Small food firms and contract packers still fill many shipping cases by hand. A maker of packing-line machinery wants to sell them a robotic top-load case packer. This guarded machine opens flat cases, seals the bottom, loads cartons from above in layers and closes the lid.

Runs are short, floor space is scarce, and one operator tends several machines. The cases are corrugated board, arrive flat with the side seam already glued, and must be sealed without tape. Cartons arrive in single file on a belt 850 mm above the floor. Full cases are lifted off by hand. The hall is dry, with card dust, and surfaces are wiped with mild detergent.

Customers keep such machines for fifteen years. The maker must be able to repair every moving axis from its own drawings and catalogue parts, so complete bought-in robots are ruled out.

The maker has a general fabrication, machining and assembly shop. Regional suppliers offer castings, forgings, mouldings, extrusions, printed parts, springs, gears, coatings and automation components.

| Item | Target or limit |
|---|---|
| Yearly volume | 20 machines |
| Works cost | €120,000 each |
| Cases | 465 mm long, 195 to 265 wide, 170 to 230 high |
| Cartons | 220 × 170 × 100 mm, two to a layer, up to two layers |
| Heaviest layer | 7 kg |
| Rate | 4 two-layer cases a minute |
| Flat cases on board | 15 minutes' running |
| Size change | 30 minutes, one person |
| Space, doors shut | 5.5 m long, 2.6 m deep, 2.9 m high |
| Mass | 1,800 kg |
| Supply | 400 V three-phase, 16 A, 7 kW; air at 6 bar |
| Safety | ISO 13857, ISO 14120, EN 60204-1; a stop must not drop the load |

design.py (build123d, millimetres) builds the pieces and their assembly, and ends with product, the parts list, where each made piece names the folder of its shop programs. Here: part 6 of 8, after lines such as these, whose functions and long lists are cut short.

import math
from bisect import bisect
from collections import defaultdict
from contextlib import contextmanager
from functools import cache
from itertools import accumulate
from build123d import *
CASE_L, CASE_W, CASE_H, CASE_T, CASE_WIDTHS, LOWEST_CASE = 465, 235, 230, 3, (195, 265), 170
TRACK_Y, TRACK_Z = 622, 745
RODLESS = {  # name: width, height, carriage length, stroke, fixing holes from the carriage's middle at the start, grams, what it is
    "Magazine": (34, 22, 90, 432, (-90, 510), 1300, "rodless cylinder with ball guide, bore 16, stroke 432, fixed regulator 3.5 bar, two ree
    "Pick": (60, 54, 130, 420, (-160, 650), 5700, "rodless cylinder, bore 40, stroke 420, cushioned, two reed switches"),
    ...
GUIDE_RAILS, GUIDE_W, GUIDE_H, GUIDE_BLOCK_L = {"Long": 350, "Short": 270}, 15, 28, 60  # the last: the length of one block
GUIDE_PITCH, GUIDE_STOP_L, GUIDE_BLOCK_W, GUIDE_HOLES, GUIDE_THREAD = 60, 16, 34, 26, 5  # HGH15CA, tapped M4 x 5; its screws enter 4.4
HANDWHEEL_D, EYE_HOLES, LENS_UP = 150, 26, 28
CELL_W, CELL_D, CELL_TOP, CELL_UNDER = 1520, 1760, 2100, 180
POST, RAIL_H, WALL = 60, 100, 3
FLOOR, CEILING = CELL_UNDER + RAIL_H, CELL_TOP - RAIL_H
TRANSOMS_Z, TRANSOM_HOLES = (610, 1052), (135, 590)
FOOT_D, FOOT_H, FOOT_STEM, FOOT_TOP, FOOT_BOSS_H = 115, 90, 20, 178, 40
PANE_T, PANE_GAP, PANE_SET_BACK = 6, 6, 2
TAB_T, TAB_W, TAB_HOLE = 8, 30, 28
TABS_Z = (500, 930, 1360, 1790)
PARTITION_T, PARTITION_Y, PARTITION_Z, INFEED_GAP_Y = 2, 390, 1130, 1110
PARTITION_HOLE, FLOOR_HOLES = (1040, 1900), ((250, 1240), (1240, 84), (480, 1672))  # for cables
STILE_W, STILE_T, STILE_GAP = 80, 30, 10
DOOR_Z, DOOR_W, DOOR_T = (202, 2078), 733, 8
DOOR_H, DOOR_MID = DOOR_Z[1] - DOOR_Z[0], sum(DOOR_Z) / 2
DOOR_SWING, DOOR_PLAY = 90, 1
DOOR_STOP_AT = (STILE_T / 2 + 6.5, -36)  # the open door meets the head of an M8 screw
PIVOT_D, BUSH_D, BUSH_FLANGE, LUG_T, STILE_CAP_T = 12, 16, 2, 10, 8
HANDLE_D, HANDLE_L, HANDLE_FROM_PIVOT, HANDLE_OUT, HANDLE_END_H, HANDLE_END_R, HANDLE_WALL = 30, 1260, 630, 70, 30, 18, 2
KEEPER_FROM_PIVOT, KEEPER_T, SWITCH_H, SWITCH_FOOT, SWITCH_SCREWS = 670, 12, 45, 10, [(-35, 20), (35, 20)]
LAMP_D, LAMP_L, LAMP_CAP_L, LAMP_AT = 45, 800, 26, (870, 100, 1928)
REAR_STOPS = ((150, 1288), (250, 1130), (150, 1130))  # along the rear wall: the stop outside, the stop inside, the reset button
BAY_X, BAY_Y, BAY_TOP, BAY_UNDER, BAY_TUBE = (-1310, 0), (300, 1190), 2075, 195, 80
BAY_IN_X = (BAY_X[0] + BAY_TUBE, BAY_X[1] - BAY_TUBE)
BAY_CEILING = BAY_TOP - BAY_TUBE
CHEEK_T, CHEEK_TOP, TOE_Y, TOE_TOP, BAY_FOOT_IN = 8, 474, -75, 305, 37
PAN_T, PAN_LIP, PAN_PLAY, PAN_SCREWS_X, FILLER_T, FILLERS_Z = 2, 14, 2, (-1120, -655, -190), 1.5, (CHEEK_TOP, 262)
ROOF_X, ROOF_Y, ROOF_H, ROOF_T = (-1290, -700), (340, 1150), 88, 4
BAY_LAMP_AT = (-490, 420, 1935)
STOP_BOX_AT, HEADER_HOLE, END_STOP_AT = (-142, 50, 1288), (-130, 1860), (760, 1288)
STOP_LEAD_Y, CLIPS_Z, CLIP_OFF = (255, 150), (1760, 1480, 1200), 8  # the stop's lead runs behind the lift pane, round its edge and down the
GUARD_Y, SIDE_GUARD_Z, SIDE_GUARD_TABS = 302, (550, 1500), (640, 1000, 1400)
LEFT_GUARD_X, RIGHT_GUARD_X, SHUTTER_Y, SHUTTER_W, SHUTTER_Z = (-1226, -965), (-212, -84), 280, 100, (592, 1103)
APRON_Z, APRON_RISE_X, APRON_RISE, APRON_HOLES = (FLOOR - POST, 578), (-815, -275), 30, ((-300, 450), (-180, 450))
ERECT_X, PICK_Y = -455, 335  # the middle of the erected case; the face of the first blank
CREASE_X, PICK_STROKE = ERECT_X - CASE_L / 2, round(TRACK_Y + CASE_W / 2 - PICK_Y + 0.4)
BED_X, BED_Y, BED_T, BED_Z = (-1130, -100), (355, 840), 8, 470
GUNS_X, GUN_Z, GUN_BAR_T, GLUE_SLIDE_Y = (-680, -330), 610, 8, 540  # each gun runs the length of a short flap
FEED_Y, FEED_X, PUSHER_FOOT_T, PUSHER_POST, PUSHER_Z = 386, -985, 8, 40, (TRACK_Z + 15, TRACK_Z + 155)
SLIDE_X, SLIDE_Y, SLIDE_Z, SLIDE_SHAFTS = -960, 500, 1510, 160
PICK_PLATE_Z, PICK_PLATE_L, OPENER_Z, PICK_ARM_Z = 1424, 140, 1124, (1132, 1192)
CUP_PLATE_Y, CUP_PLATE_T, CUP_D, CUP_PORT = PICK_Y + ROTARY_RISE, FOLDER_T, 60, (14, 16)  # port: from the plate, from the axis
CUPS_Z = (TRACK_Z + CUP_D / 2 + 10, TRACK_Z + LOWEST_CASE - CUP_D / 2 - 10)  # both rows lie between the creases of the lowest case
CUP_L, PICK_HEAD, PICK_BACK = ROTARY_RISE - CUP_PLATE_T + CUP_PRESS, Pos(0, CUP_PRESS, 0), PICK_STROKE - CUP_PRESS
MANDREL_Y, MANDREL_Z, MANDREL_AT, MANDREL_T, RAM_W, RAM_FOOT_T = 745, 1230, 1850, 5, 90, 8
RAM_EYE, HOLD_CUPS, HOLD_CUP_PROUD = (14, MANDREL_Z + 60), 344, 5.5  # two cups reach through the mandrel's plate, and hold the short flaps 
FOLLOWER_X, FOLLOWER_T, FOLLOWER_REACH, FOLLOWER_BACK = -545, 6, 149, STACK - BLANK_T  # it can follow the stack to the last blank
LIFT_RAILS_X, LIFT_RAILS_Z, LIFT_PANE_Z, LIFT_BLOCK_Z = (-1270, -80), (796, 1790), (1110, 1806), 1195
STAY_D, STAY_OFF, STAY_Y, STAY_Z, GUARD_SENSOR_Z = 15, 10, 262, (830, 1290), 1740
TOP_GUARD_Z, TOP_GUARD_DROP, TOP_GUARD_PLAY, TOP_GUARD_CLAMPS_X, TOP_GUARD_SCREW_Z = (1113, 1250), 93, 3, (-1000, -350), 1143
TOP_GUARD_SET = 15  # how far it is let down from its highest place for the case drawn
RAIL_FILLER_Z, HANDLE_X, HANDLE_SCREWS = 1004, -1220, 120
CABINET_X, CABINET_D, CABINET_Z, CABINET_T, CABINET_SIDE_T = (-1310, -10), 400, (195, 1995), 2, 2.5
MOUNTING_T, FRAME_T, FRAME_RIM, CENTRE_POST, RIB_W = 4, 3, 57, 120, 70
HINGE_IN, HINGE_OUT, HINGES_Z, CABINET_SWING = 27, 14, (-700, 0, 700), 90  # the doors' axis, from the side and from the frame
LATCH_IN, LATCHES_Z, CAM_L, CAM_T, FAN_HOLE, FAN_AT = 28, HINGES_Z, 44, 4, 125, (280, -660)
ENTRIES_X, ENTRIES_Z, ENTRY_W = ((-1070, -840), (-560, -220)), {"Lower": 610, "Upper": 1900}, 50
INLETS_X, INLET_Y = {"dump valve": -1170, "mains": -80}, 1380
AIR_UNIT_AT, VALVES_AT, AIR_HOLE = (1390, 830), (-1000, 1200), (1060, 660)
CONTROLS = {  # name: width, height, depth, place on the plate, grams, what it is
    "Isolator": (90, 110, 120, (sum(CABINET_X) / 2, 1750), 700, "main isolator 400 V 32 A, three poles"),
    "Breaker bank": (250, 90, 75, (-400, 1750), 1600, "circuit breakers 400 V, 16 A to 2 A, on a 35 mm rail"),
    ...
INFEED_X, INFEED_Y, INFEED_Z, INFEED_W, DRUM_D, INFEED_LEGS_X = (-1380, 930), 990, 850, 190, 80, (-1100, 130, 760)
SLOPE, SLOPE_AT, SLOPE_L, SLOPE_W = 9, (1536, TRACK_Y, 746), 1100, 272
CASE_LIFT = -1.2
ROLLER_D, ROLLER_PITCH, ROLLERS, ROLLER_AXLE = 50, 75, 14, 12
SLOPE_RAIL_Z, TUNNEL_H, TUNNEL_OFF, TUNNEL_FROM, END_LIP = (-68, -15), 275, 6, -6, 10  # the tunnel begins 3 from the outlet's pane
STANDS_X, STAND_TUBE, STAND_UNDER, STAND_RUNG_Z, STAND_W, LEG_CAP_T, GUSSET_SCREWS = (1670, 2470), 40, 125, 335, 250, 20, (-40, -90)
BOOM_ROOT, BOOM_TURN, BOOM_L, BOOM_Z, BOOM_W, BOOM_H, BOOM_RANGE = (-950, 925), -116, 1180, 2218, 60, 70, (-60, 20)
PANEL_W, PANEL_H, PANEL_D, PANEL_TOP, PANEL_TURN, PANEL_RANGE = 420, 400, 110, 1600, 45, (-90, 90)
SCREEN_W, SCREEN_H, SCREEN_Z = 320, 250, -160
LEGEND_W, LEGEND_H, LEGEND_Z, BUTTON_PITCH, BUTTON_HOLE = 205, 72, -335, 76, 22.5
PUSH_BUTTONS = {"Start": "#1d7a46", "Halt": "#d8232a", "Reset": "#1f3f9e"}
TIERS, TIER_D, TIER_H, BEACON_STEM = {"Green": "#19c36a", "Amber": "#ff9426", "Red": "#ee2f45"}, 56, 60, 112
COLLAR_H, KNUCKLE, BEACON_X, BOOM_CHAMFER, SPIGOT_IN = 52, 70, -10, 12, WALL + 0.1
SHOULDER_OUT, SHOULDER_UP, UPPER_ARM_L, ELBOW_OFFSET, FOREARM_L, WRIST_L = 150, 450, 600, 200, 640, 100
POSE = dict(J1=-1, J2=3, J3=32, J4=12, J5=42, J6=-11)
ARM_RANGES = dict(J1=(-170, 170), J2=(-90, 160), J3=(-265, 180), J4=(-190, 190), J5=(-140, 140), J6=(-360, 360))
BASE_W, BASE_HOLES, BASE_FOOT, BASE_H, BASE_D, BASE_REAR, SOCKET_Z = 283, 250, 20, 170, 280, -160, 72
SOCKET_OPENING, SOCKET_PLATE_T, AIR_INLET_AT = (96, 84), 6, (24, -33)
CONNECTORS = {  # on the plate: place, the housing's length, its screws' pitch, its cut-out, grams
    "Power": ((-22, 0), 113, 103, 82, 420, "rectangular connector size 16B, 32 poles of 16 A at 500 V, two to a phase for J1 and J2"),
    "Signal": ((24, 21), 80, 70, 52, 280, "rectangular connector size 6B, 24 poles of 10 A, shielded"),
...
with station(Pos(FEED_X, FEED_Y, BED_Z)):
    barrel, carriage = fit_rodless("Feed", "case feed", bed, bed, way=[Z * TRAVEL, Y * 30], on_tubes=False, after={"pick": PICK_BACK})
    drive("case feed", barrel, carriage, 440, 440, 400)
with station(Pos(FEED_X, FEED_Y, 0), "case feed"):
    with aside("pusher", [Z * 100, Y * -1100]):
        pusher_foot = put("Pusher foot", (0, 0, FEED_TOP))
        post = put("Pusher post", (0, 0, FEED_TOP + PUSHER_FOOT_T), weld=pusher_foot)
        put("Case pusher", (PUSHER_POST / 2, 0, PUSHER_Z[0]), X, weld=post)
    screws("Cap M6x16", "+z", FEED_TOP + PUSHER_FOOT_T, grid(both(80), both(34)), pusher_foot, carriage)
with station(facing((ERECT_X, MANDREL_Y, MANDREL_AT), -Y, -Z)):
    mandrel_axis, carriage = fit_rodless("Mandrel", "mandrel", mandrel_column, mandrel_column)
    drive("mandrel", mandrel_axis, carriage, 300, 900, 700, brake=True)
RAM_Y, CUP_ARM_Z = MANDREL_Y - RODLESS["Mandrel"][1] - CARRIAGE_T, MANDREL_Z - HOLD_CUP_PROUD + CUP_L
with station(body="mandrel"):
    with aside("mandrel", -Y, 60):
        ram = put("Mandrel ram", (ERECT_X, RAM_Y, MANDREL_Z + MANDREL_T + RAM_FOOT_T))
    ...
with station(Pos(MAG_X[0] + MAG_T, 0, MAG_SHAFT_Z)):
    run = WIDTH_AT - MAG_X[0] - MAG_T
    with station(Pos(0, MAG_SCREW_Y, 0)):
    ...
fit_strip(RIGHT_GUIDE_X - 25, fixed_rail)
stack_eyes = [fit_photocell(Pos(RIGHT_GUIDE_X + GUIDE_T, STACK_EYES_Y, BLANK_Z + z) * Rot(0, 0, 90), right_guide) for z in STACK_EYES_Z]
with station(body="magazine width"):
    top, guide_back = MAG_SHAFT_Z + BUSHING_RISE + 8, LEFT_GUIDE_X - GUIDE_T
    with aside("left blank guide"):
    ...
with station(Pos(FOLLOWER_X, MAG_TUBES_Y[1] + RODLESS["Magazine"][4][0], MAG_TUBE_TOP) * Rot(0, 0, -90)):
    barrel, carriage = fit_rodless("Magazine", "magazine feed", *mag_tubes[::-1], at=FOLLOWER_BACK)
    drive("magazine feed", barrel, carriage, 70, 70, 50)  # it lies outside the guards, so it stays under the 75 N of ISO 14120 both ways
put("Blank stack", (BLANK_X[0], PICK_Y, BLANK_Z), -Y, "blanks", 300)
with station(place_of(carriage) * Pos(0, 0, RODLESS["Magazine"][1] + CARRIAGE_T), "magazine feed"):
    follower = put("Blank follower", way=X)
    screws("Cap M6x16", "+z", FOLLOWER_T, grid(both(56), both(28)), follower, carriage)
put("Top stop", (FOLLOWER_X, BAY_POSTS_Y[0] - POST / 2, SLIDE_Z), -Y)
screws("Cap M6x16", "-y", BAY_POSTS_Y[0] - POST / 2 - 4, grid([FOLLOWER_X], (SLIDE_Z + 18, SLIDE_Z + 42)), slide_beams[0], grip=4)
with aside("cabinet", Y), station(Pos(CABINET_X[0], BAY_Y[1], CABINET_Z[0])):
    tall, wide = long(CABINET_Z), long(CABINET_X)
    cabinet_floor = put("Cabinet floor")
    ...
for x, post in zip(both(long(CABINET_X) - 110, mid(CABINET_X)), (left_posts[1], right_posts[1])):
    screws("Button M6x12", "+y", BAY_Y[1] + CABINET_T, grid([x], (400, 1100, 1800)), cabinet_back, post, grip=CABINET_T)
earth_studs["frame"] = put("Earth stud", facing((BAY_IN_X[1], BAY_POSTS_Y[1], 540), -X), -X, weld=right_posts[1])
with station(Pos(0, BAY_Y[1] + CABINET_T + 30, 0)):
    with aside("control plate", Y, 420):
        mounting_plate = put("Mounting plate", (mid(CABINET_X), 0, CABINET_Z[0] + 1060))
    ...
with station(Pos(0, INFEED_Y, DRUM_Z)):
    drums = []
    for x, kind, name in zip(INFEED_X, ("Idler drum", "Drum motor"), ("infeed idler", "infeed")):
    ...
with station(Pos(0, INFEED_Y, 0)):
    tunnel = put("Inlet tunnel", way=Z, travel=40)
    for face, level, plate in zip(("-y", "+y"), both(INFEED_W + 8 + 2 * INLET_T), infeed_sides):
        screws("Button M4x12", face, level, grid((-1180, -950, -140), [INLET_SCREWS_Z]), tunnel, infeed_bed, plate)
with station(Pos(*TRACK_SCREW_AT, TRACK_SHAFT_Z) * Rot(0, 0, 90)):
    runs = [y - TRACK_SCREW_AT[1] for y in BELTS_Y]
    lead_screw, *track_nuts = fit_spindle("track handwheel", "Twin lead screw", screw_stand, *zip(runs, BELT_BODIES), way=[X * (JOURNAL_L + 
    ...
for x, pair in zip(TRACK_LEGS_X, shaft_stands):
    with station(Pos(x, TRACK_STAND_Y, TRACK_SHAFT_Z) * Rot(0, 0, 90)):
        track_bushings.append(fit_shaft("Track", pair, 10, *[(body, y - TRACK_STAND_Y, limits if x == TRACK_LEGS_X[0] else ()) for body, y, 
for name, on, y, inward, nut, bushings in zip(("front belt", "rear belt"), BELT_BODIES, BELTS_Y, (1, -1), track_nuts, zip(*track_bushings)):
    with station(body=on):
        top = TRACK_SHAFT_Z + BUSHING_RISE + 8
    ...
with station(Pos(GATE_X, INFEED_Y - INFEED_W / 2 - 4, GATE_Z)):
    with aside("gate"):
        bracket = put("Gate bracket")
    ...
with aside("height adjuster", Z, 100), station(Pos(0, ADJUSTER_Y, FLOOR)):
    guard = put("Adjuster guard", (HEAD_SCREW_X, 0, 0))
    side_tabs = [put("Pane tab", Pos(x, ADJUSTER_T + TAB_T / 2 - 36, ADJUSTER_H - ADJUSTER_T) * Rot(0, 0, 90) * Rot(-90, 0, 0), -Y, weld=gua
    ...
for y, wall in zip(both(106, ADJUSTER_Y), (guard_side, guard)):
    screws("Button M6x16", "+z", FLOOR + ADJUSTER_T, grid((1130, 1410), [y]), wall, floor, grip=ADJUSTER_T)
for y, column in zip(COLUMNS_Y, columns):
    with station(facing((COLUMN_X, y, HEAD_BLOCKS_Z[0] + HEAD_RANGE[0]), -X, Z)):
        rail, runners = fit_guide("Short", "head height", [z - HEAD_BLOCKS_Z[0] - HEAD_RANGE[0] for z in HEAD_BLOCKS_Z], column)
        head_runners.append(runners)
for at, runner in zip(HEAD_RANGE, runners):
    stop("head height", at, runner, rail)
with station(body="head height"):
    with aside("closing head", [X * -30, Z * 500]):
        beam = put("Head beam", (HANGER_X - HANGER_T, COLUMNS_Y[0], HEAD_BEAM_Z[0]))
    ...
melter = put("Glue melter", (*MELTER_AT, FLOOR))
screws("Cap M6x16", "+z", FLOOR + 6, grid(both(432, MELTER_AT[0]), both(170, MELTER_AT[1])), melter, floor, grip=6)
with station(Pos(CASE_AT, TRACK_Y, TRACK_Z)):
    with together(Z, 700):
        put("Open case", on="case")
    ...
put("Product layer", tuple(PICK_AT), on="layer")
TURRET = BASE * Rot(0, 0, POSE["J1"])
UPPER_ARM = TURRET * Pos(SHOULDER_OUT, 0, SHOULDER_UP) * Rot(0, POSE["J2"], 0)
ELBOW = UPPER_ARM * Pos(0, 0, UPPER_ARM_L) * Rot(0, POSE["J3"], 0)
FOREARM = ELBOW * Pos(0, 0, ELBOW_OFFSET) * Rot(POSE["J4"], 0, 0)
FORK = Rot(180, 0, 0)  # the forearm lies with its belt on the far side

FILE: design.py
WRIST = FOREARM * Pos(FOREARM_L, 0, 0) * Rot(0, POSE["J5"], 0)
FLANGE = WRIST * Pos(WRIST_L, 0, 0) * Rot(POSE["J6"], 0, 0) * facing((0, 0, 0), X, Z)


def fit_reducer(unit, fixed, turning, way=Z, turn=0):
    """Case and seal stay with the inner link, the output goes with the outer; a pinion off the axis comes with its motor."""
    with together(way):
        case, _, output = put(f"{unit} reducer case", on=fixed), put(f"{unit} reducer seal", on=fixed), put(f"{unit} reducer output", Rot(0, 0, turn), on=turning)
    return case, output


def set_screw(unit, hub, z, on):
    """Keeps a keyed hub on the motor's shaft."""
    screws("Set M3x3", "-x", -SERVOS[unit][7] / 2 - 3, [(0, z)], hub, on=on)


def fit_servo(unit, axis, on, seat, pinion=None, screw=None):
    """A motor on its seat at z = 0; pinion: the reducer's input, and its place."""
    _, flange, stator, brake, _, _, circle, *_ = SERVOS[unit]
    rotor_body = f"{axis} rotor"
    with aside(f"{axis} motor", -Z, 200 if axis == "J4" else 100):
        with together():
            housing, rotor = put(f"{unit} servo stator", on=on), put(f"{unit} servo rotor", on=rotor_body)
            for z in servo_bearings(unit)[2]:
                put(f"{unit} servo bearing", (0, 0, z), on=on)
            put(f"{unit} servo brake", (0, 0, -stator - brake / 2), on=on)
            put(f"{unit} servo encoder", (0, 0, -stator - brake), on=on)
        gear = pinion and put(*pinion, on=rotor_body, travel=50)
        if gear:
            set_screw(unit, gear, 6.5 if unit == "Mini" else SERVOS[unit][8] / 2 + 3, rotor_body)
    screws(screw or SERVOS[unit][9], "-z", -flange, ring(circle, 4, 45), housing, seat, on=on)
    joint(rotor_body, "hinge", on, rotor_body, (0, 0, 0), Z)
    return housing, rotor, gear


def arm_axis(axis, on, moves, at, way, motor, rated, peak, speed):
    """The ranges are the arm's own; its controller keeps the forearm from folding onto the turret, and its safe zones keep it off the guards."""
    joint(axis, "hinge", on, moves, at, way, [limit - POSE[axis] for limit in ARM_RANGES[axis]])
    drive(axis, *motor[:2], rated, peak, speed, brake=True)

def geared(axis, unit, gear, output, follower=None):
    couple(follower or f"{axis} rotor", axis, gear, output, ratio=-REDUCERS[unit][6], unit=True)


def fit_hub_joint(axis, unit, motor, fixed, turning, housing, faces, case_screw, circle):
    """Shoulder and elbow: the reducer on the housing's far face, the motor on its near one."""
    with station(facing((0, faces[0], 0), -Y, X)):
        case, output = fit_reducer(unit, fixed, turning)
        screws(case_screw, "+z", REDUCERS[unit][0][0][2], ring(circle, 8, 22.5), case, housing)
    with station(facing((0, faces[1], 0), -Y, X)):
        parts = fit_servo(motor, axis, fixed, housing, (f"{unit} reducer input", (0, 0, long(faces))))
    geared(axis, unit, parts[2], output)
    return output, parts


with aside("arm", Z, 1800):
    with station(BASE):
        arm_base = put("Arm base")
        with station(facing((BASE_REAR, 0, SOCKET_Z), X, Z)):
            with aside("socket plate", -Z, 60):
                socket_plate = put("Socket plate")
                put("Air inlet", (*AIR_INLET_AT, -SOCKET_PLATE_T), -Z)
                put("Panel nut", (*AIR_INLET_AT, 0))
                for unit, ((x, y), _, pitch, *_) in CONNECTORS.items():
                    socket = put(f"{unit} socket", (x, y, -SOCKET_PLATE_T), -Z)
                    screws("Button M4x12", "-z", -SOCKET_PLATE_T - HOUSING_FLANGE_T, grid(both(32, x), both(pitch, y)), socket, socket_plate)
            screws("Button M6x16", "-z", -SOCKET_PLATE_T, grid(both(106), both(100)), socket_plate, arm_base)
            for unit, (at, *_) in CONNECTORS.items():
                put(f"{unit} plug", (*at, -SOCKET_PLATE_T), -Z, travel=25)
        with station(Pos(0, 0, BASE_H)):
            case, output = fit_reducer("Waist", "frame", "turret", turn=POSE["J1"])
            screws("Alloy M8x30", "+z", 16, ring(244, 8, 22.5), case, arm_base)
    with station(TURRET, "turret"):
        dowel(6, 14, "+z", TURRET_FLOOR[0], (0, 55), output, ("Turret", TURRET))
        with aside("turret"):
            turret = put("Turret")
            lug = put("Waist lug", (0, 0, TURRET_FLOOR[0] - 3), -Z)
            screws("Alloy M8x30", "-z", TURRET_FLOOR[0] - 3 - STOP_LUG_T, grid(STOP_LUG_SCREWS[:1], both(STOP_LUG_SCREWS[1])), lug, turret)
        screws("Alloy M10x40", "+z", TURRET_FLOOR[1] - 2, TURRET_SCREWS, turret, output, washer="Hard washer")
        with station(facing((J1_MOTOR_X, 0, TURRET_FLOOR[1]), -Z, X)):
            motor = fit_servo("Large", "J1", "turret", turret, ("Waist reducer input", Pos(0, 0, TURRET_FLOOR[1] - BASE_H) * Rot(180, 0, 0)))
        arm_axis("J1", "frame", "turret", (0, 0, BASE_H), Z, motor, 410, 1030, 230)
        geared("J1", "Waist", motor[2], output)
        with station(Pos(SHOULDER_OUT, 0, SHOULDER_UP)):
            output, motor = fit_hub_joint("J2", "Shoulder", "Large", "turret", "upper arm", turret, TURRET_FACES, "Alloy M8x30", 174)
            arm_axis("J2", "turret", "upper arm", (0, ARM_FACE, 0), Y, motor, 410, 1030, 225)
    with station(UPPER_ARM, "upper arm"):
        dowel(6, 14, "-y", ARM_FACE, (36, 0), output, ("Upper arm", UPPER_ARM))
        upper_arm = put("Upper arm", way=-Y)
        screws("Alloy M10x40", "-y", ARM_BOSS, ring(108, 12), upper_arm, output, washer="Hard washer")
    with aside("elbow", BASE.y_axis.direction), station(ELBOW, "elbow"):
        elbow_casing = put("Elbow casing")
        elbow_output, motor = fit_hub_joint("J3", "Elbow", "Medium", "elbow", "upper arm", elbow_casing, ELBOW_FACES, "Alloy M6x30", 137)
        with station(Rot(0, -POSE["J3"], 0), "upper arm"):
            dowel(6, 14, "-y", ARM_FACE, (24, 0), elbow_output, ("Upper arm", UPPER_ARM))
        arm_axis("J3", "upper arm", "elbow", (0, ARM_FACE, 0), Y, motor, 230, 570, 230)
    with station(UPPER_ARM, "upper arm"):
        screws("Alloy M8x30", "-y", ARM_BOSS, ring(80, 12, 0, (0, UPPER_ARM_L)), upper_arm, elbow_output, washer="Hard washer")
        for (z, (_, face, _, circle)), name in zip(ARM_HUBS.items(), ("Shoulder cover", "Elbow cover")):
            screws("Button M4x12", "-y", face - 5, ring(circle, 4, 45, (0, z)), put(name, (0, face, z), -Y), upper_arm)

    with station(FOREARM, "forearm"), aside("forearm", X):
        forearm = put("Forearm", FORK)
        with station(facing((FOREARM_START, 0, 0), X, Z)):
            rear_dowel, front_dowel = ring(*ROLL_DOWELS)
            with aside("roll flange", -Z, 40):
                roll_flange = put("Roll flange")
                dowel(6, 14, "+z", ROLL_FLANGE_T, front_dowel, roll_flange, ("Forearm", place_of(forearm)))
            screws("Alloy M5x20", "-z", ROLL_FLANGE_SUNK, ring(ROLL_FLANGE_SCREWS, 8), roll_flange, forearm, recess=10)
            with aside("roll reducer", -Z):
                with station(Pos(0, 0, J4_SEAT - FOREARM_START) * Rot(0, 0, -POSE["J4"])):
                    roll_case, roll_output = fit_reducer("Roll", "elbow", "forearm", turn=POSE["J4"])
                dowel(6, 14, "+z", 0, rear_dowel, roll_output, ("Roll flange", place_of(roll_flange)))
            screws("Alloy M5x20", "+z", ROLL_FLANGE_T, ring(ROLL_SCREWS, 12), roll_flange, roll_output, singly=True, recess=240)
        IN_WRIST = Pos(FOREARM_L, 0, 0) * Rot(0, POSE["J5"], 0)
        with aside("wrist", X), station(IN_WRIST, "wrist"):
            wrist_housing = put("Wrist housing")
            with station(facing((WRIST_X[1], 0, 0), X, Z)):
                case, flange_output = fit_reducer("Flange", "wrist", "tool", turn=POSE["J6"])
                screws("Alloy M4x30", "+z", 22, FLANGE_SCREWS, case, wrist_housing)
        with station(FORK * facing((FOREARM_L, FORK_FACES[1], 0), -Y, X)):
            front = REDUCERS["Bend"][1][2]
            with aside("bend reducer", -Z):
                with together():
                    case, _, output = put("Bend reducer case"), put("Bend reducer seal"), put("Bend reducer output", on="wrist")
                    wave = put("Bend reducer input", on="J5 input")
                dowel(4, 8, "+z", front, polar(BEND_SCREWS / 2, 30), output, ("Wrist housing", WRIST), "wrist")
            screws("Alloy M3x12", "-z", -5, ring(65, 6, 30), case, forearm)
            screws("Alloy M5x12", "+z", front + BEND_WALL, ring(BEND_SCREWS, 6), wrist_housing, output, on="wrist", singly=True, recess=70)
            joint("J5 input", "hinge", "forearm", "J5 input", (0, 0, 0), Z)
        with station(IN_WRIST, "wrist"):
            with together(Y, 40), station(facing((0, WRIST_W / 2, 0), -Y)):
                put("Wrist outer ring", press=wrist_housing)
                inner_ring = put("Wrist inner ring", on="forearm")
            with station(facing((WRIST_FLOOR, 0, -J6_MOTOR_DROP), X, Z)):
                motor = fit_servo("Mini", "J6", "wrist", wrist_housing, ("Flange reducer input", (0, 0, WRIST_X[1] - WRIST_FLOOR)))
            arm_axis("J6", "wrist", "tool", (WRIST_L, 0, 0), X, motor, 13, 38, 630)
            geared("J6", "Flange", motor[2], flange_output)
        with station(FORK * Pos(FOREARM_L, 0, 0)):
            trunnion = put("Wrist trunnion", (0, FORK_FACES[0], 0), -Y, press=inner_ring)
            screws("Button M4x12", "-y", FORK_FACES[0] - 5, ring(TRUNNION_SCREWS, 4, 45), trunnion, forearm)
            driven = put("Reducer pulley", (0, WRIST_BELT_Y, 0), Y, "J5 input", press=wave)
            screws("Set M3x3", "+x", REDUCERS["Bend"][3][0] / 2 + 3, [(WRIST_BELT_Y, 0)], driven, on="J5 input")
        with station(FORK * Pos(J5_MOTOR_AT[0], FORK_FACES[1], J5_MOTOR_AT[1])):
            with aside("J5 motor and plate", Y):
                motor_plate = put("Bend motor plate")
                with station(facing((0, 0, 0), Y, X)):
                    motor = fit_servo("Mini", "J5", "forearm", motor_plate)
                driver = put("Motor pulley", (0, WRIST_BELT_Y - FORK_FACES[1], 0), Y, "J5 rotor")
                with station(facing((0, 0, 0), Y, X)):
                    set_screw("Mini", driver, WRIST_BELT_Y - FORK_FACES[1], "J5 rotor")
            screws("Button M4x12", "+y", 5, grid(both(76), [0]), forearm)
        arm_axis("J5", "forearm", "wrist", (FOREARM_L, 0, 0), Y, motor, 22, 67, 360)
        geared("J5", "Bend", wave, output, "J5 input")
        with station(FORK):
            screws("Button M4x12", "-y", FORK_FACES[0], CLIP_SCREWS, forearm)
            couple("J5 rotor", "J5 input", driver, driven, belt=put("Wrist belt", (0, WRIST_BELT_Y, 0), in_place="wound"))  # it is endless, and is slipped over the flanges
            screws("Alloy M4x30", "+y", FORK_FACES[1] + BELT_COVER_H - 4, BELT_COVER_SCREWS, put("Forearm cover", (0, FORK_FACES[1], 0), Y), forearm)
    with station(ELBOW, "elbow"):
        screws("Alloy M5x20", "+x", J4_SEAT + 10, ring(129, 8, 22.5, (0, ELBOW_OFFSET)), roll_case, elbow_casing, outward=(9, 40))
        with station(facing((ELBOW_REAR, 0, ELBOW_OFFSET - J4_MOTOR_DROP), X, Z)):
            motor = fit_servo("Small", "J4", "elbow", elbow_casing, ("Roll reducer input", (0, 0, J4_SEAT - ELBOW_REAR)))
        arm_axis("J4", "elbow", "forearm", (FOREARM_START, 0, ELBOW_OFFSET), X, motor, 38, 115, 430)
        geared("J4", "Roll", motor[2], roll_output)
        screws("Cap M5x14", "+y", SHROUD_Y + 5, SHROUD_SCREWS, put("Cable shroud", way=Y), elbow_casing)
        for ((x, z), _), name in zip(ELBOW_PLUGS, ("Inspection plug", "Grease plug")):
            put(name, (x, PLUG_Y, z), Y, press=elbow_casing)
        with aside("pump"):
            pump_bracket = put("Pump bracket", (0, 0, PUMP_Z))
            with together():
                pump, *_ = [put(part, (0, 0, PUMP_Z + 3)) for part in ("Vacuum pump", "Pump valve", "Blow off valve")]
            screws("Button M6x16", "-z", PUMP_Z, grid((160, 245), both(36)), pump_bracket, pump)
        screws("Hex M8x16", "+z", PUMP_Z + 3, grid(PUMP_BOSSES_X, [0]), pump_bracket, elbow_casing)

    # Vacuum tool
    with station(FLANGE, "tool"):
        put("Dowel 6x14", (TOOL_PCD / 2, 0, -8), travel=20, press=flange_output)
        adapter = put("Tool adapter", travel=30)
        screws("Cap M6x16", "+z", ADAPTER_T - 6.5, ring(TOOL_PCD, 4, 45), adapter, flange_output)
        with aside("tool", Z, 30):
            tool_plate = put("Tool plate", (0, 0, ADAPTER_T))
            put("Tool swivel", (0, 0, ADAPTER_T), -Z)
            lock_nut(10, facing((0, 0, ADAPTER_T + TOOL_PLATE_T), -Z))
            put("Tool seal", (0, 0, ADAPTER_T + TOOL_PLATE_T + SEAL_GROOVE[1] - SEAL_CORD / 2))
            tool_body = put("Tool body", (0, 0, ADAPTER_T + TOOL_PLATE_T))
            screws("Button M6x16", "-z", ADAPTER_T, grid(both(TOOL_W - 20), (-190, -65, 65, 190)), tool_plate, tool_body)
            TOOL_FACE = ADAPTER_T + TOOL_PLATE_T + TOOL_BODY_T
            CUP_SEAT = TOOL_FACE - CUP_POCKET[2]
            for x, y in TOOL_CUPS:
                with together(Z, TOOL_CUP_STUD + 5):
                    drilled(tool_body, put("Cup fitting", (x, y, CUP_SEAT)), 6, TOOL_CUP_STUD)
                    put("Tool cup", (x, y, CUP_SEAT))
        screws("Alloy M5x20", "-z", -2, ring(84, 4, 45), adapter, tool_plate, outward=(1, 60))
        TOOL_REACH = CUP_SEAT + TOOL_CUP_H
        TOOL_POINT, TOOL_PORTS = point(0, 0, TOOL_REACH), [point(*TOOL_CUPS[0], CUP_SEAT + 2), point(0, 0, ADAPTER_T - 4)]
with station(BASE):
    screws("Alloy M10x40", "+z", BASE_FOOT, grid(both(BASE_HOLES), both(BASE_HOLES)), arm_base, pedestal_plate, outward=(9, 60), washer="Hard washer")

# ---- Lamp, panes, doors and feet
for x, y in FLOOR_HOLES:
    put("Hose grommet", (x, y, FLOOR), [Z * 15, X * -30], press=floor)


def fit_lamp(at, hangers):
    lamp = put("Tube lamp", at, -Z)
    for hanger, x in zip(hangers, both(LAMP_L - 200, at[0])):
        screws("Button M6x12", "+z", at[2] + LAMP_D / 2 + 9, [(x, at[1])], hanger, lamp, washer=True)


def fit_station(kind, wall, wall_t, **more):
    """A box with its button, on the face y = 0 of a wall."""
    with together(-Y, 60):
        box = put(f"{kind} box")
        if kind == "Stop":
            put("Stop button", (0, -70, 0))
    screws("Button M4x12", "+y", wall_t, grid([0], both(70)), wall, box, **more)
    return box


fit_lamp(LAMP_AT, lamp_hangers)
for pane, (sides, ends, _) in SIDE_BAYS.items():
    with station(REAR_WALL if pane == "Rear pane" else RIGHT_WALL):
        with aside("rear pane", X) if pane == "Rear pane" else station():
            sheet = put(pane, (0, sides[0], ends[0]), X)
            if pane == "Rear pane":
                rear_boxes = []
                for kind, (y, z), turn in zip(("Stop", "Stop", "Reset"), REAR_STOPS, (90, -90, 90)):
                    with station(Pos(PARTITION_T * (turn > 0) - PANE_T, y, z) * Rot(0, 0, turn)):
                        rear_boxes.append(fit_station(kind, sheet, PARTITION_T))
        for tab, at in tabs[pane]:
            if pane == "Rear pane":
                screws("Button M8x12", "+x", PARTITION_T - PANE_T, [at], sheet, tab)
            else:
                screws("Hex M8x16", "+x", 0, [at], sheet, tab, washer=True)

for door, (place, wall, up) in DOORS.items():
    with station(place):
        pane_y, keeper_z = STILE_T / 2, CEILING - DOOR_MID - SWITCH_H / 2
        switches = []
        for end in (-1, 1):
            with station(Pos(-KEEPER_FROM_PIVOT, pane_y + DOOR_T + KEEPER_T, end * (CEILING - DOOR_MID)) * Rot(0, 90 + 90 * end, 0)):
                switches.append(put("Door switch", way=-Y))
                screws("Cap M6x20", "+z", SWITCH_FOOT, SWITCH_SCREWS, switches[-1], (head if end == up else sill)[wall], grip=SWITCH_FOOT, recess=SWITCH_H)
        with station(body=door), aside(door, -Y):
            stile = put("Door stile")
            caps = [put("Stile cap", (0, 0, end * (DOOR_H - STILE_CAP_T) / 2), Z * end, weld=stile) for end in (-1, 1)]
            for end, cap in zip((-1, 1), caps):
                put("Door bush", facing((0, 0, end * DOOR_H / 2), -Z * end), Z * end, press=cap)
            sheet = put("Door pane", (0, pane_y, 0), Y)
            screws("Button M6x20", "+y", pane_y + DOOR_T, grid([-53], (-800, -400, 0, 400, 800)), sheet, stile, washer=True, grip=DOOR_T)
            grip_z = (HANDLE_L - HANDLE_END_H) / 2
            for end in (-1, 1):
                holder = put("Handle end", Pos(-HANDLE_FROM_PIVOT, pane_y - HANDLE_OUT, end * grip_z) * Rot(0, 90 + 90 * end, 0), Z * end)
                screws("Button M6x20", "+y", pane_y + DOOR_T, grid(both(20, -HANDLE_FROM_PIVOT), [end * grip_z]), sheet, holder, washer=True)
                if end < 0:
                    put("Handle tube", (-HANDLE_FROM_PIVOT, pane_y - HANDLE_OUT, 0))
                keeper = put("Door keeper", (-KEEPER_FROM_PIVOT, pane_y + DOOR_T, end * keeper_z), Y)
                screws("Button M6x20", "-y", pane_y, grid(both(50, -KEEPER_FROM_PIVOT), [end * keeper_z]), sheet, keeper, washer=True)
        for end, lug in zip((-1, 1), lugs[door]):
            z = end * (LUG_Z + DOOR_PLAY * (end == up))
            put("Door pivot", facing((0, 0, z + end * LUG_T / 2), -Z * end), Z * end, travel=30, press=lug)
            screws("Set M5x8", "-x", -PIVOT_D / 2 - 8, [(0, z)], lug, recess=10)
        door_stop = screws("Cap M8x20", "+z" if up > 0 else "-z", -up * (LUG_Z - LUG_T / 2), [DOOR_STOP_AT], lugs[door][up < 0])
        joint(door, "hinge", "frame", door, (0, 0, 0), Z, (0, DOOR_SWING), holds_by="hand")  # the switches' magnets lock it until the arm stands still
        stop(door, 0, keeper, switches[1])
        stop(door, DOOR_SWING, caps[up < 0], door_stop[0])
for k, socket in enumerate(PLACES["Foot boss"], 1):
    with aside(f"foot {k}", -Z), station(Pos(socket.position.X, socket.position.Y, 0)):
        with together():
            put("Foot pad")
            put("Foot stem")
        lock_nut(FOOT_STEM, Pos(0, 0, socket.position.Z - FOOT_BOSS_H))

# ---- The cabinet's doors: the fan blows in low through one, and the air leaves high through the other
with station(Pos(mid(CABINET_X), FRAME_Y, mid(CABINET_Z))):
    HINGES_X = both(long(CABINET_X) - 2 * HINGE_IN)
    with aside("cabinet frame", Y, 300):
        cabinet_frame = put("Cabinet frame")
        rib = put("Frame rib", way=-Y, weld=cabinet_frame)
        screws("Button M4x12", "-y", -CABINET_T, grid([0], both(48, ISOLATOR_UP)), rib, cabinet_frame, put("Isolator handle", (0, FRAME_T, ISOLATOR_UP), Y, travel=290))
    for x, side, name, vent, turn in zip(HINGES_X, cabinet_sides, ("left cabinet door", "right cabinet door"), ("Filter fan", "Outlet filter"), (0, 180)):
        screws("Button M6x16", "+y", FRAME_T, grid([x], both(HINGES_Z[-1])), cabinet_frame, side, grip=FRAME_T)
        with station(Pos(x, FRAME_T + HINGE_OUT, 0) * Rot(0, turn, 0), name):
            with aside(name, [X * -18, Y * 150]):
                leaf, hinges = put("Cabinet door"), []
                for z in HINGES_Z:
                    with together(-X, 40):
                        hinges.append((put("Hinge leaf", (0, 0, z), weld=leaf), put("Hinge base", (0, 0, z), on="frame")))
                earth_studs[name] = put("Earth stud", facing((120, LEAF_Y, 0), -Y), -Y, weld=leaf)
                put("Door gasket", way=-Y, glue=leaf)
                vent = put(vent, (FAN_AT[0], LEAF_Y + CABINET_T, FAN_AT[1]), Y)
                screws("Button M4x12", "-y", LEAF_Y, grid(both(FAN_HOLE + 16, FAN_AT[0]), both(FAN_HOLE + 16, FAN_AT[1])), leaf, vent)
                latches = [f"{name} latch {k + 1}" for k in range(len(LATCHES_Z))]
                for latch, z in zip(latches, LATCHES_Z):
                    with station(Pos(LATCH_X, LEAF_Y + CABINET_T, z)):
                        with together(Y, 30):
                            housing, insert = put("Latch housing"), put("Latch insert", on=latch)
                        put("Panel nut", facing((0, -CABINET_T, 0), -Y), -Y, travel=30)
                        put("Latch cam", way=-Y, on=latch, travel=30)
                        screws("Button M4x12", "-y", CAM_Y - CAM_T, [(0, 0)], insert, on=latch)
                        joint(latch, "hinge", name, latch, (0, 0, 0), -Y, (0, 90), holds_by=[insert, housing])
                        for at in (0, 90):
                            stop(latch, at, insert, housing)
            for z, (_, base) in zip(HINGES_Z, hinges):
                screws("Cap M6x20", "+y", -8, grid([0], both(78, z)), base, cabinet_frame, side, on="frame", grip=HINGE_OUT - 8 + FRAME_T)
            joint(name, "hinge", "frame", name, (0, 0, 0), Z, (0, CABINET_SWING), holds_by="hand", after=dict.fromkeys(latches, 90))
            for at in (0, CABINET_SWING):
                stop(name, at, *hinges[0])

# ---- Guards of the bay
for x, beam in zip(BAY_POSTS_X, side_beams):
    put("Tube plug", (x, BAY_Y[0], BAY_CEILING + BAY_TUBE / 2), -Y, press=beam)
fit_lamp(BAY_LAMP_AT, bay_hangers)
for x, z in APRON_HOLES:
    put("Lead grommet", facing((x, GUARD_Y, z), -Y), -Y, travel=20, press=apron)
sheet = put("Left guard", (0, GUARD_Y, 0), [Y * -1, Z * 170, Y * -100])
for tab, z in zip(guard_tabs[0], SIDE_GUARD_TABS):
    screws("Hex M8x16", "-y", GUARD_Y - PANE_T, [(BAY_IN_X[0] + TAB_HOLE, z)], sheet, tab, washer=True)
screws("Hex M8x16", "-y", GUARD_Y - PANE_T, grid([UPRIGHTS_X[0]], (1130, SIDE_GUARD_TABS[-1])), sheet, uprights[0], washer=True)
sheet = put("Right guard", (0, GUARD_Y + TAB_T, 0), [Y * 15, X * 3, Y * 185])
for tab, z in zip(guard_tabs[1], SIDE_GUARD_TABS):
    screws("Hex M8x16", "+y", GUARD_Y + TAB_T + PANE_T, [(BAY_IN_X[1] - TAB_HOLE, z)], sheet, tab, washer=True, recess=200)
with station(body="magazine width"):
    sheet = put("Shutter", (guide_back - 1, SHUTTER_Y, 0), -Y, travel=40)
    for tab in shutter_tabs:
        screws("Hex M8x16", "-y", SHUTTER_Y, [(guide_back - TAB_HOLE, place_of(tab).position.Z)], sheet, tab, washer=True)
sheet = put("Header pane", (BAY_IN_X[0], BAY_Y[0], BAY_CEILING), -Y)
screws("Hex M6x20", "-y", BAY_Y[0] - PANE_T, grid((-1110, -560, -200), [BAY_CEILING + 40]), sheet, top_beams[0], washer=True, grip=PANE_T)
put("Lead grommet", facing((HEADER_HOLE[0], BAY_Y[0] - PANE_T, HEADER_HOLE[1]), -Y), -Y, travel=20, press=sheet)
sheet = put("Bay pan", (0, 0, APRON_Z[0]), -Y, travel=BAY_Y[1] - TOE_Y)
for y, wall in ((GUARD_Y + 24, apron), (INFEED_Y, infeed_bearer)):
    screws("Button M6x12", "-z", APRON_Z[0] - PAN_T, grid(PAN_SCREWS_X, [y]), sheet, wall, grip=PAN_T)
with aside("end pane", -X, 200):
    sheet = put("End pane", (BAY_X[0], BAY_Y[0], CHEEK_TOP))
    put("Lead grommet", facing((BAY_X[0] - PARTITION_T, *AIR_HOLE), -X), -X, travel=20, press=sheet)
    with station(Pos(BAY_X[0] - PARTITION_T, *END_STOP_AT) * Rot(0, 0, -90)):
        fit_station("Stop", sheet, PARTITION_T)
for y, post in zip(BAY_POSTS_Y, left_posts):
    screws("Button M6x12", "-x", BAY_X[0] - PARTITION_T, grid([y], (560, 1250, 1920)), sheet, post, grip=PARTITION_T)
sheet = put("Return pane", (0, POST + PANE_GAP, CELL_UNDER + 20), travel=CELL_TOP - CELL_UNDER)
for row, (side, level, y) in zip(return_tabs, (("-x", -PANE_T, POST + TAB_HOLE), ("+x", 0, BAY_Y[0] - TAB_HOLE))):
    for tab, z in zip(row, TABS_Z):
        screws("Hex M8x16", side, level, [(y, z)], sheet, tab, washer=True, recess=80 * (side == "+x"))
with together(-X, 20):
    for z in CLIPS_Z:
        put("Cable clip", (-PANE_T, STOP_LEAD_Y[1], z), glue=sheet)
# ---- The lift guard runs on two rails, and two gas springs carry its weight
runners, stays, STAYS_X = [], [], both(long(LIFT_GAP_X) - 2 * STAY_OFF, mid(LIFT_GAP_X))
for x, tube in zip(LIFT_RAILS_X, lift_tubes):
    with station(facing((x, BAY_Y[0] - POST, LIFT_BLOCK_Z), -Y, Z)):
        rail, (runner,) = fit_guide("Long", "lift guard", [0], tube)
        runners.append(runner)
SENSOR_HOLES = grid(both(22, LIFT_RAILS_X[0]), [GUARD_SENSOR_Z])
sensor = put("Guard sensor", (LIFT_RAILS_X[0], BAY_Y[0] - POST - SENSOR_T, GUARD_SENSOR_Z), -Y)
screws("Button M4x12", "-y", BAY_Y[0] - POST - SENSOR_T + 4, SENSOR_HOLES, sensor, lift_tubes[0])
with station(body="lift guard"):
    with aside("lift guard", -Y, 100):
        sheet = put("Lift pane", (LIFT_RAILS_X[0], LIFT_Y, LIFT_PANE_Z[0]))
        grip = put("Bow handle", (HANDLE_X, LIFT_Y - PANE_T, LIFT_BLOCK_Z), -Y)
        screws("Button M6x16", "+y", LIFT_Y, grid([HANDLE_X], both(HANDLE_SCREWS, LIFT_BLOCK_Z)), sheet, grip)
        screws("Button M4x12", "-y", LIFT_Y - PANE_T, SENSOR_HOLES, sheet, put("Guard magnet", (LIFT_RAILS_X[0], LIFT_Y, GUARD_SENSOR_Z), Y), washer="Thick washer")
        put("Top guard", (0, 0, -TOP_GUARD_SET), Y)
        for x in TOP_GUARD_CLAMPS_X:  # loose tabs are the nuts that clamp it
            tab = put("Pane tab", Pos(x - TAB_HOLE, LIFT_Y + PANE_T + TAB_T / 2, TOP_GUARD_SCREW_Z) * Rot(0, 0, -90), Y)
            screws("Cap M8x20", "-y", LIFT_Y - PANE_T, [(x, TOP_GUARD_SCREW_Z)], sheet, tab, washer=True)
        for x, way in zip(STAYS_X, (-X, X)):
            with together([Y * 2, way * 60]):
                stays.append([put("Stay tube", (x, STAY_Y, STAY_Z[0]), on="frame"), put("Stay rod", (x, STAY_Y, STAY_Z[1]))])
            screws("Button M6x16", "-y", LIFT_Y - PANE_T, [(x, STAY_Z[1])], sheet, stays[-1][1], washer=True)
    for x, side, (stay, _), tube in zip(STAYS_X, "+-", stays, lift_tubes):
        screws("Alloy M6x30", side + "x", x + int(side + "1") * STAY_OFF, [(STAY_Y, STAY_Z[0])], stay, tube, on="frame", grip=2 * STAY_OFF)
    for x, runner in zip(LIFT_RAILS_X, runners):
        screws("Button M4x12", "-y", LIFT_Y - PANE_T, grid(both(GUIDE_HOLES, x), both(GUIDE_HOLES, LIFT_BLOCK_Z)), sheet, runner, washer="Thick washer")
joint("lift guard", "slide", "frame", "lift guard", (x, LIFT_Y, LIFT_BLOCK_Z), Z, (0, GUIDE_RAILS["Long"]), holds_by=stays[0][::-1])
for at in (0, GUIDE_RAILS["Long"]):
    stop("lift guard", at, runner, rail)
with station(Pos(STOP_BOX_AT)):
    fit_station("Stop", stop_bracket, 4)

# ---- Discharge
with aside("discharge", X, 300):
    with station(SLOPE_FRAME):
        end_tie = put("End tie", (SLOPE_L - 8, 0, 0))
        slope_rails = [put("Roller rail", Pos(SLOPE_L / 2, side * SLOPE_W / 2, 0) * Rot(0, 0, 90 + 90 * side), Y * side, weld=end_tie) for side in (-1, 1)]
        TUNNEL_SCREWS = grid((100, SLOPE_L / 2, SLOPE_L - 100), [-44])
        spacers = [[put("Tunnel spacer", Pos(x, side * (SLOPE_W + TUNNEL_OFF) / 2, z) * Rot(0, 0, 90 + 90 * side), Y * side, weld=rail) for x, z in TUNNEL_SCREWS] for side, rail in zip((-1, 1), slope_rails)]
    tie = put("Discharge tie", (CELL_W, TRACK_Y, 0), -Z, weld=slope_rails)
    gussets = [[put("Stand gusset", (x, TRACK_Y + side * (STAND_W + STAND_TUBE + 4) / 2, rail_underside(x)), -Z, weld=rail) for side, rail in zip((-1, 1), slope_rails)] for x in STANDS_X]
    for x, kind, pair in zip(STANDS_X, ("Tall leg", "Short leg"), gussets):
        with aside(kind.lower() + "s", -Z):
            rung = put("Stand rung", (x, TRACK_Y, STAND_RUNG_Z))
            legs = [put(kind, Pos(x, TRACK_Y + side * STAND_W / 2, STAND_UNDER + LEG_CAP_T) * Rot(0, 0, 90 + 90 * side), Y * side, weld=rung) for side in (-1, 1)]
            caps = [put("Leg cap", (x, y, STAND_UNDER), -Z, weld=leg) for y, leg in zip(both(STAND_W, TRACK_Y), legs)]
            for y, cap in zip(both(STAND_W, TRACK_Y), caps):
                studs("Stand foot", 16, 50, "-z", STAND_UNDER, [(x, y)], cap)
        for side, level, gusset, leg in zip(("-y", "+y"), both(STAND_W + STAND_TUBE + 8, TRACK_Y), pair, legs):
            for z, through in zip(GUSSET_SCREWS, ([gusset], [])):
                screws("Hex M6x20", side, level, [(x, rail_underside(x) + z)], *through, leg, washer=True, grip=4)
    with station(SLOPE_FRAME):
        for k, x in enumerate(ROLLERS_X):
            roller = f"roller {k + 1}"
            with together():
                axle, _ = put("Roller axle", (x, 0, -ROLLER_D / 2)), put("Roller shell", (x, 0, -ROLLER_D / 2), on=roller)
            for side, level, rail in zip(("-y", "+y"), both(SLOPE_W), slope_rails):
                screws("Button M6x12", side, level, [(x, -ROLLER_D / 2)], rail, axle)
            joint(roller, "hinge", "frame", roller, (x, 0, -ROLLER_D / 2), Y)
        put("Closed case", (SLOPE_L - 8, 0, 0), on="packed case")
        joint("packed case", "turn-slide", "frame", "packed case", (0, 0, 0), X, loose=True, about=heading(Y), range={"slide": [0, CASE_L + 50], "turn": [CASE_LIFT, 0]}, after={"packed case.turn": CASE_LIFT})
        with aside("tunnel", Z, 350):
            tunnel = put("Tunnel")
            outlet_eye = put("Photocell", (400, -SLOPE_W / 2 - TUNNEL_OFF - PANE_T, 0), -Y)
            screws("Button M4x12", "+y", -SLOPE_W / 2 - TUNNEL_OFF, grid(both(EYE_HOLES, 400), [10]), tunnel, outlet_eye, washer="Thick washer")
            reflector = put("Reflector", Pos(400, SLOPE_W / 2 + TUNNEL_OFF + PANE_T, 0) * Rot(0, 0, 180), Y)
            screws("Button M4x12", "-y", SLOPE_W / 2 + TUNNEL_OFF, grid(both(EYE_HOLES, 400), [10]), tunnel, reflector, washer="Thick washer")
            with station(Pos(960, 0, TUNNEL_H) * Rot(-90, 0, 0)):  # on the roof, where its screws' heads clear the cases
                outlet_stop = fit_station("Stop", tunnel, PANE_T, washer="Thick washer")
        for side, level, rail, row in zip(("-y", "+y"), both(SLOPE_W + 2 * TUNNEL_OFF + 2 * PANE_T), slope_rails, spacers):
            for at, spacer in zip(TUNNEL_SCREWS, row):
                screws("Button M6x16", side, level, [at], tunnel, rail, spacer, washer=True)
screws("Button M6x16", "+x", CELL_W + 4, grid(both(160, TRACK_Y), [TRANSOMS_Z[0] + 20]), tie, transoms[0], grip=4)

# ---- Boom and operator panel
with station(Pos(*BOOM_ROOT, BAY_TOP + ROOF_H) * Rot(0, 0, BOOM_TURN)):
    with together():
        swivel, swivel_head = put("Boom swivel base"), put("Boom swivel head", on="boom")
    screws("Cap M8x20", "+z", 8, [polar(53, a) for a in (-60, -100, 50, 80)], swivel, roof, boom_seat)
    joint("boom", "hinge", "frame", "boom", (0, 0, 0), Z, BOOM_RANGE, holds_by=[swivel_head, swivel])
    for at in BOOM_RANGE:
        stop("boom", at, swivel_head, swivel)
    with station(Pos(0, 0, BOOM_RISE), "boom"):
        boom = put("Boom tube", (KNUCKLE, 0, 0), X)
        screws("Button M6x12", "+z", BOOM_H / 2, grid((KNUCKLE + 18, KNUCKLE + 44), [0]), boom, swivel_head)
        with station(Pos(BOOM_L, 0, 0)):
            elbow = put("Boom elbow", way=X)
            screws("Button M6x12", "+z", BOOM_H / 2, grid((-KNUCKLE - 18, -KNUCKLE - 44), [0]), boom, elbow)
            drop = put("Drop tube", (0, 0, -KNUCKLE), -Z)
            screws("Button M6x12", "+x", BOOM_H / 2, grid([0], (-KNUCKLE - 18, -KNUCKLE - 44)), drop, elbow)
            with together(Z, 30):
                stem = put("Beacon stem", (BEACON_X, 0, BOOM_H / 2 + 5))
                for k, tier in enumerate(TIERS):
                    put(f"{tier} tier", (BEACON_X, 0, BOOM_H / 2 + 5 + BEACON_STEM + k * TIER_H))
            with aside("operator panel", -Z), station(Pos(0, 0, PANEL_TOP - BOOM_Z) * Rot(0, 0, PANEL_TURN - BOOM_TURN), "panel"):
                enclosure = put("Panel enclosure")
                with together():
                    flange, collar = put("Panel coupling flange"), put("Panel coupling collar", on="boom")
                screws("Cap M6x20", "-z", -14, [polar(53, a) for a in (-30, 30, 150, 210)], enclosure, flange)
                with station(Pos(0, -PANEL_D / 2, 0)):
                    with together(-Y):
                        bezel = put("Screen bezel", (0, 0, SCREEN_Z))
                        put("Screen glass", (0, 0, SCREEN_Z))
                    screws("Button M4x12", "+y", 6, grid(both(SCREEN_W - 14), both(SCREEN_H - 60, SCREEN_Z)), enclosure, bezel)
                    legend = put("Legend plate", (0, 0, LEGEND_Z), -Y, glue=enclosure)
                    for k, button in enumerate(PUSH_BUTTONS):
                        put(f"{button} button", ((k - 1) * BUTTON_PITCH, -1.5, LEGEND_Z), -Y)
                        put("Button nut", ((k - 1) * BUTTON_PITCH, 6, LEGEND_Z), Y)
                back = put("Panel back", (0, PANEL_D / 2, 0), Y)
                screws("Button M4x12", "+y", PANEL_D / 2 + 3, grid(both(PANEL_W - 14), both(PANEL_H - 100, -PANEL_H / 2)), back, enclosure)
                joint("panel", "hinge", "boom", "panel", (0, 0, 0), -Z, PANEL_RANGE, holds_by=[flange, collar])
                for at in PANEL_RANGE:
                    stop("panel", at, flange, collar)
            screws("Button M6x12", "+x", BOOM_H / 2, grid([0], (18 - KNUCKLE - DROP_L, 44 - KNUCKLE - DROP_L)), drop, collar)

# ======================================================================================================================
# Cables and hoses
# ======================================================================================================================
MAINS, POWER, MOTOR_LEAD, SIGNAL, SENSOR_LEAD = (13, "black rubber"), (10, "black rubber"), (10, "#e2602a rubber"), (6, "#55585e rubber"), (5, "#e8c51c rubber")
TWIN_TUBE, VACUUM_TUBE, HEATED_HOSE, CONDUIT = (10, "#2f7fd0 plastic"), (8, "#2f7fd0 plastic"), (28, "#2f6fb8 rubber"), (25, "black plastic")
HARNESS, ARM_LEAD, WRIST_LEAD, TOOL_HOSE, TOOL_TUBE = (14, "black rubber"), (9, "black rubber"), (6, "black rubber"), (20, "#9aa7b8 plastic"), (10, "#9aa7b8 plastic")
ARM_POWER, CONTROL_LEAD, BOARD_LEAD, EARTH_LEAD = (18, "black rubber"), (8, "black rubber"), (3, "black rubber"), (5, "#8fbf26 rubber")
DUCT_Y, VALVES_Y, FLOOR_RUN_Z = BAY_Y[1] + 260, BAY_Y[1] - 40, FLOOR + 12
LOW, HIGH = ENTRIES_Z.values()
HERE = Location()


def terminal(unit, end, along=0):
    """From the top (1) or bottom (-1) face of a control unit to the duct in front of the plate."""
    _, h, _, (x, z), *_ = CONTROLS[unit]
    return [(x + along, TERMINAL_Y, z + end * h / 2), (x + along, TERMINAL_Y, z + end * (h / 2 + 70)), (x + along, DUCT_Y, z + end * (h / 2 + 70))]


def leaving(unit, along, x, z):
    """From a control unit to an entry plate in the cabinet's back."""
    if unit == "Terminal row" and z == LOW:
        return [(x, TERMINAL_Y, terminal(unit, -1)[0][2]), (x, TERMINAL_Y, z)]
    return [*terminal(unit, 1 if z == HIGH or unit == "Arm controller" else -1, along), (x, DUCT_Y, z)]


def to_cell(k):
    """From the terminal row, past the infeed and down to the cell's floor; gives the run and its place along y."""
    x, y = CLAMPED_X[k], 1096 - 12 * k
    return [*leaving("Terminal row", 0, x, LOW), (x, y, LOW), (70, y, LOW), (70, y, FLOOR_RUN_Z)], y


def to_cell_roof(unit, k):
    x, y = -230 - 16 * k, PARTITION_HOLE[0] + 18 - 12 * k
    return [*leaving(unit, 16 * k - 24, x, HIGH), (x, y, HIGH), (90 + 12 * k, y, HIGH)], 90 + 12 * k


def from_valves(x, end, z):
    """From the top (1) or bottom (-1) face of the valve island to that height; upward it passes in front of the slide beam."""
    port = (x, VALVES_Y, VALVES_AT[1] + end * CONTROLS["Valve island"][1] / 2)
    return [port, (x, VALVES_Y, z)] if end < 0 else [port, (x, VALVES_Y, port[2] + 70), (x, VALVES_Y - 60, port[2] + 150), (x, VALVES_Y - 60, z)]


def eye_plug(copy, body="frame"):
    return held(body, place_of(copy), (-70, -8, LENS_UP), (-30, -8, LENS_UP))


# ---- In the cabinet
isolator_x, air_x, air_z = CONTROLS["Isolator"][3][0], CABINET_X[0] - 34, AIR_UNIT_AT[1] - CONTROLS["Air service unit"][1] / 2
cable(MAINS, *[(INLETS_X["mains"], INLET_Y, z) for z in (110, 1620)], (isolator_x, TERMINAL_Y + 20, 1620), (isolator_x, TERMINAL_Y + 20, 1695))
cable(TWIN_TUBE, (air_x, AIR_UNIT_AT[0] + 90, 110), (air_x, AIR_UNIT_AT[0] + 90, air_z))
cable(TWIN_TUBE, (air_x, INLET_Y - 20, air_z), (air_x, INLET_Y - 20, AIR_HOLE[1]), (air_x - 20, *AIR_HOLE), (-1220, *AIR_HOLE), *from_valves(-1135, -1, AIR_HOLE[1] + 60)[::-1])
gland_x, ends = INLETS_X["dump valve"], terminal("Safety relay", -1, -28)
cable(MAINS, (air_x, INLET_Y - 70, air_z), (air_x, INLET_Y - 70, 105), (gland_x, INLET_Y, 105), (gland_x, INLET_Y, ends[1][2]), (ends[1][0], INLET_Y, ends[1][2]), *ends[1::-1], r=40)
for unit, along, x in (("Network switch", -25, -910), ("Power supply", 45, -895)):
    cable(SIGNAL, *leaving(unit, along, x, LOW), *from_valves(x, -1, LOW)[::-1])
for kind, a, b in (
    (POWER, ("Isolator", 1, 0), ("Breaker bank", 1, 90)), (POWER, ("Breaker bank", -1, -90), ("Power supply", -1, 20)), (POWER, ("Breaker bank", 1, -40), ("Contactor pair", 1, 20)),
    (POWER, ("Contactor pair", -1, 20), ("Inverter bank", 1, -60)), (POWER, ("Contactor pair", -1, -20), ("Servo drive", 1, 0)), (POWER, ("Inverter bank", -1, 0), ("Terminal row", 1, 0)),
    (POWER, ("Breaker bank", -1, 60), ("Terminal row", 1, 200)), (POWER, ("Breaker bank", -1, 0), ("Arm controller", -1, 160)),
    (SIGNAL, ("Power supply", -1, -20), ("Logic controller", 1, -120)), (SIGNAL, ("Power supply", 1, 0), ("Safety relay", 1, -32)), (SIGNAL, ("Safety relay", -1, 0), ("Contactor pair", -1, 45)),
    *[(SIGNAL, ("Safety relay", -1, 8 * k + 8), end) for k, end in enumerate((("Arm controller", -1, 130), ("Inverter bank", 1, 0), ("Servo drive", 1, -22)))],
    *[(SIGNAL, ("Network switch", -1, 10 * k - 15), end) for k, end in enumerate((("Arm controller", -1, 100), ("Logic controller", -1, -150), ("Inverter bank", 1, 60), ("Servo drive", 1, 22)))],
    (SIGNAL, ("Logic controller", -1, 100), ("Terminal row", 1, -200)),
):
    cable(kind, *terminal(*a), *terminal(*b)[::-1])
for k, (what, stud) in enumerate(earth_studs.items()):
    x, y, z = lug = tuple((place_of(stud) * Pos(0, 0, 12)).position)
    if what == "frame":
        cable(EARTH_LEAD, *leaving("Terminal row", 0, -520, LOW), (-520, y, LOW), (-520, y, z), lug)
    elif what == "cabinet":
        cable(EARTH_LEAD, *terminal("Terminal row", -1, -240), (x, DUCT_Y + 40, z), lug)
    else:
        cable(EARTH_LEAD, *terminal("Terminal row", 1, 20 * k - 160), (x, DUCT_Y, z - 450), *held(what, HERE, (x, y - 50, z - 60), (x, y - 50, z), lug))
FAN = place_of("Filter fan-1")
cable(SIGNAL, *terminal("Power supply", -1, -40), (CABINET_X[0] + 170, DUCT_Y + 50, 900), *held("left cabinet door", FAN, (-130, -40, 80), (-130, -40, 0), (-FAN_HOLE / 2, -40, 0)))

# ---- Erector
for k, ends in enumerate(([(-800, 530), (-513, 530), (-513, 572)], [(-720, 725), (-632.5, 725)], [(-200, 730), (-397, 730), (-397, 672)], [(-112, 520), (-277, 520)])):
    x, y = -1050 + 14 * k, 890 + 12 * k
    cable(TWIN_TUBE, *from_valves(x, -1, LOW), (x, y, LOW), *[(u, v, BED_Z + 25) for u, v in ((x, y), (ends[0][0], y), *ends)])
cable(TWIN_TUBE, *from_valves(-985, -1, LOW), (-985, 700, LOW), (-1050, 520, BED_Z + 25), (-1050, FEED_Y + RODLESS["Feed"][0] / 2, BED_Z + 25))
cable(TWIN_TUBE, *from_valves(-945, -1, LOW), (-945, 680, LOW), *[(x, y, BED_Z - 25) for x, y in ((-945, 680), (-945, GLUE_SLIDE_Y), (mid(GUNS_X) - 76, GLUE_SLIDE_Y))])
x, z = APRON_HOLES[0]
COIL = [(x + u, 40 - 5 * k, z + v) for k, (u, v) in enumerate(ring(99, 4, 45) * 8)]
cable(VACUUM_TUBE, *from_valves(-965, -1, LOW), (-965, 700, LOW), (-965, 700, 370), (-965, 500, 370), (x, 500, 370), (x, 400, 370), (x, 350, z), (x, 150, z), (x + 35, 50, z - 35), *COIL, (x + 35, -130, z + 35), (-450, -130, 500), (-450, 232, 500), (-450, 232, 596), (FOLLOWER_X + RODLESS["Magazine"][0] / 2, 232, 596), r=35)
for k, eye in enumerate(stack_eyes):
    lane, (x, z) = -560 + 12 * k, (APRON_HOLES[1][0] + 6 * k - 3, APRON_HOLES[1][1])
    cable(SENSOR_LEAD, *leaving("Safety relay", -18 + 8 * k, lane, LOW), (lane, 1100, LOW), (lane, 1100, 390), (lane, 880, 390), (x, 880, 390), (x, 400, 390), (x, 350, z), (x, 170, z), (x, 170, place_of(eye).position.Z - 30), *eye_plug(eye))
cable(TWIN_TUBE, *from_valves(-860, 1, 1410)[:-1], (-830, 1060, SLIDE_Z - 14), (SLIDE_X + 30, 1060, SLIDE_Z - 14))
cable(MOTOR_LEAD, *leaving("Servo drive", 20, -540, HIGH), (-540, 900, HIGH), (-640, 860, HIGH), (-640, MANDREL_Y - 4, HIGH + 36))
# The pick head's tubes hang from the roof over the middle of its stroke, and come down in front of the cups' plates
PORT_Y, PORT_OUT, OVER_ARM = CUP_PLATE_Y - CUP_PLATE_T - CUP_PORT[0], CUP_PORT[1], PICK_ARM_Z[1] + 13
TOP_PORT = CUPS_Z[1] + PORT_OUT

for k, (kind, z, ends) in enumerate((
    (TWIN_TUBE, 1250, held("pick", PICK_HEAD, (CREASE_X - 100, PORT_Y, 1250), (CREASE_X - 100, PORT_Y, OPENER_Z + 40), (CREASE_X - 35, PORT_Y, OPENER_Z + 40))),
    (VACUUM_TUBE, 1330, [*held("pick", PICK_HEAD, (CREASE_X, PICK_Y, 1330)), *held("opener", PICK_HEAD, (CREASE_X, PICK_Y, OVER_ARM), (CREASE_X - 200, PICK_Y + 50, OVER_ARM), (CREASE_X - 200, PICK_Y + 50, 1050), (CREASE_X - 130, PORT_Y, 1000), (CREASE_X - 130, PORT_Y, TOP_PORT))]),
    *[(VACUUM_TUBE, OVER_ARM + 10 * n, held("pick", PICK_HEAD, (x, PORT_Y, OVER_ARM + 10 * n), (x, PORT_Y, TOP_PORT))) for n, x in enumerate(both(260, ERECT_X + 20))],
)):
    hang, middle = -1100 - 12 * k, PORT_Y + PICK_STROKE / 2
    cable(kind, *from_valves(hang, 1, HIGH + 20), (hang, middle, HIGH + 20), *held("pick", PICK_HEAD, (hang, PORT_Y, z)), *ends)
    if kind is VACUUM_TUBE:
        body, port = ends[-1]
        cable(kind, *held(body, PICK_HEAD, (port.X, PORT_Y, CUPS_Z[1] - PORT_OUT), (port.X, PORT_Y, CUPS_Z[0] + PORT_OUT)))
IN_RAM = (ERECT_X - 10, TRACK_Y + 10, 1700)


def chain_loop(y, under=0):
    return [(-330, y, HIGH - under), (-300, y, 2300), (-420, y, 2410), *held("mandrel", HERE, (-570, y, 2060), (IN_RAM[0], y + 10, 1900), IN_RAM)]


cable(CONDUIT, (-330, UNITS_Y + CONTROLS["Logic controller"][2], 1450), (-330, DUCT_Y, 1450), (-330, DUCT_Y, HIGH), *chain_loop(TRACK_Y), r=76)
cable((8, "black plastic"), *from_valves(-880, 1, 1410)[:-1], (-760, 1090, 1480), (-760, 1090, HIGH - 60), (-330, 1090, HIGH - 60), (-330, 900, HIGH - 17), *chain_loop(TRACK_Y - 17, 17), r=76)
cable(SENSOR_LEAD, *held("mandrel", HERE, IN_RAM, (ERECT_X - 32, RAM_Y - 12, 1500), (ERECT_X - 36, RAM_Y - 12, RAM_EYE[1] + LENS_UP), (ERECT_X + RAM_EYE[0] - 30, RAM_Y - 12, RAM_EYE[1] + LENS_UP)), r=15)
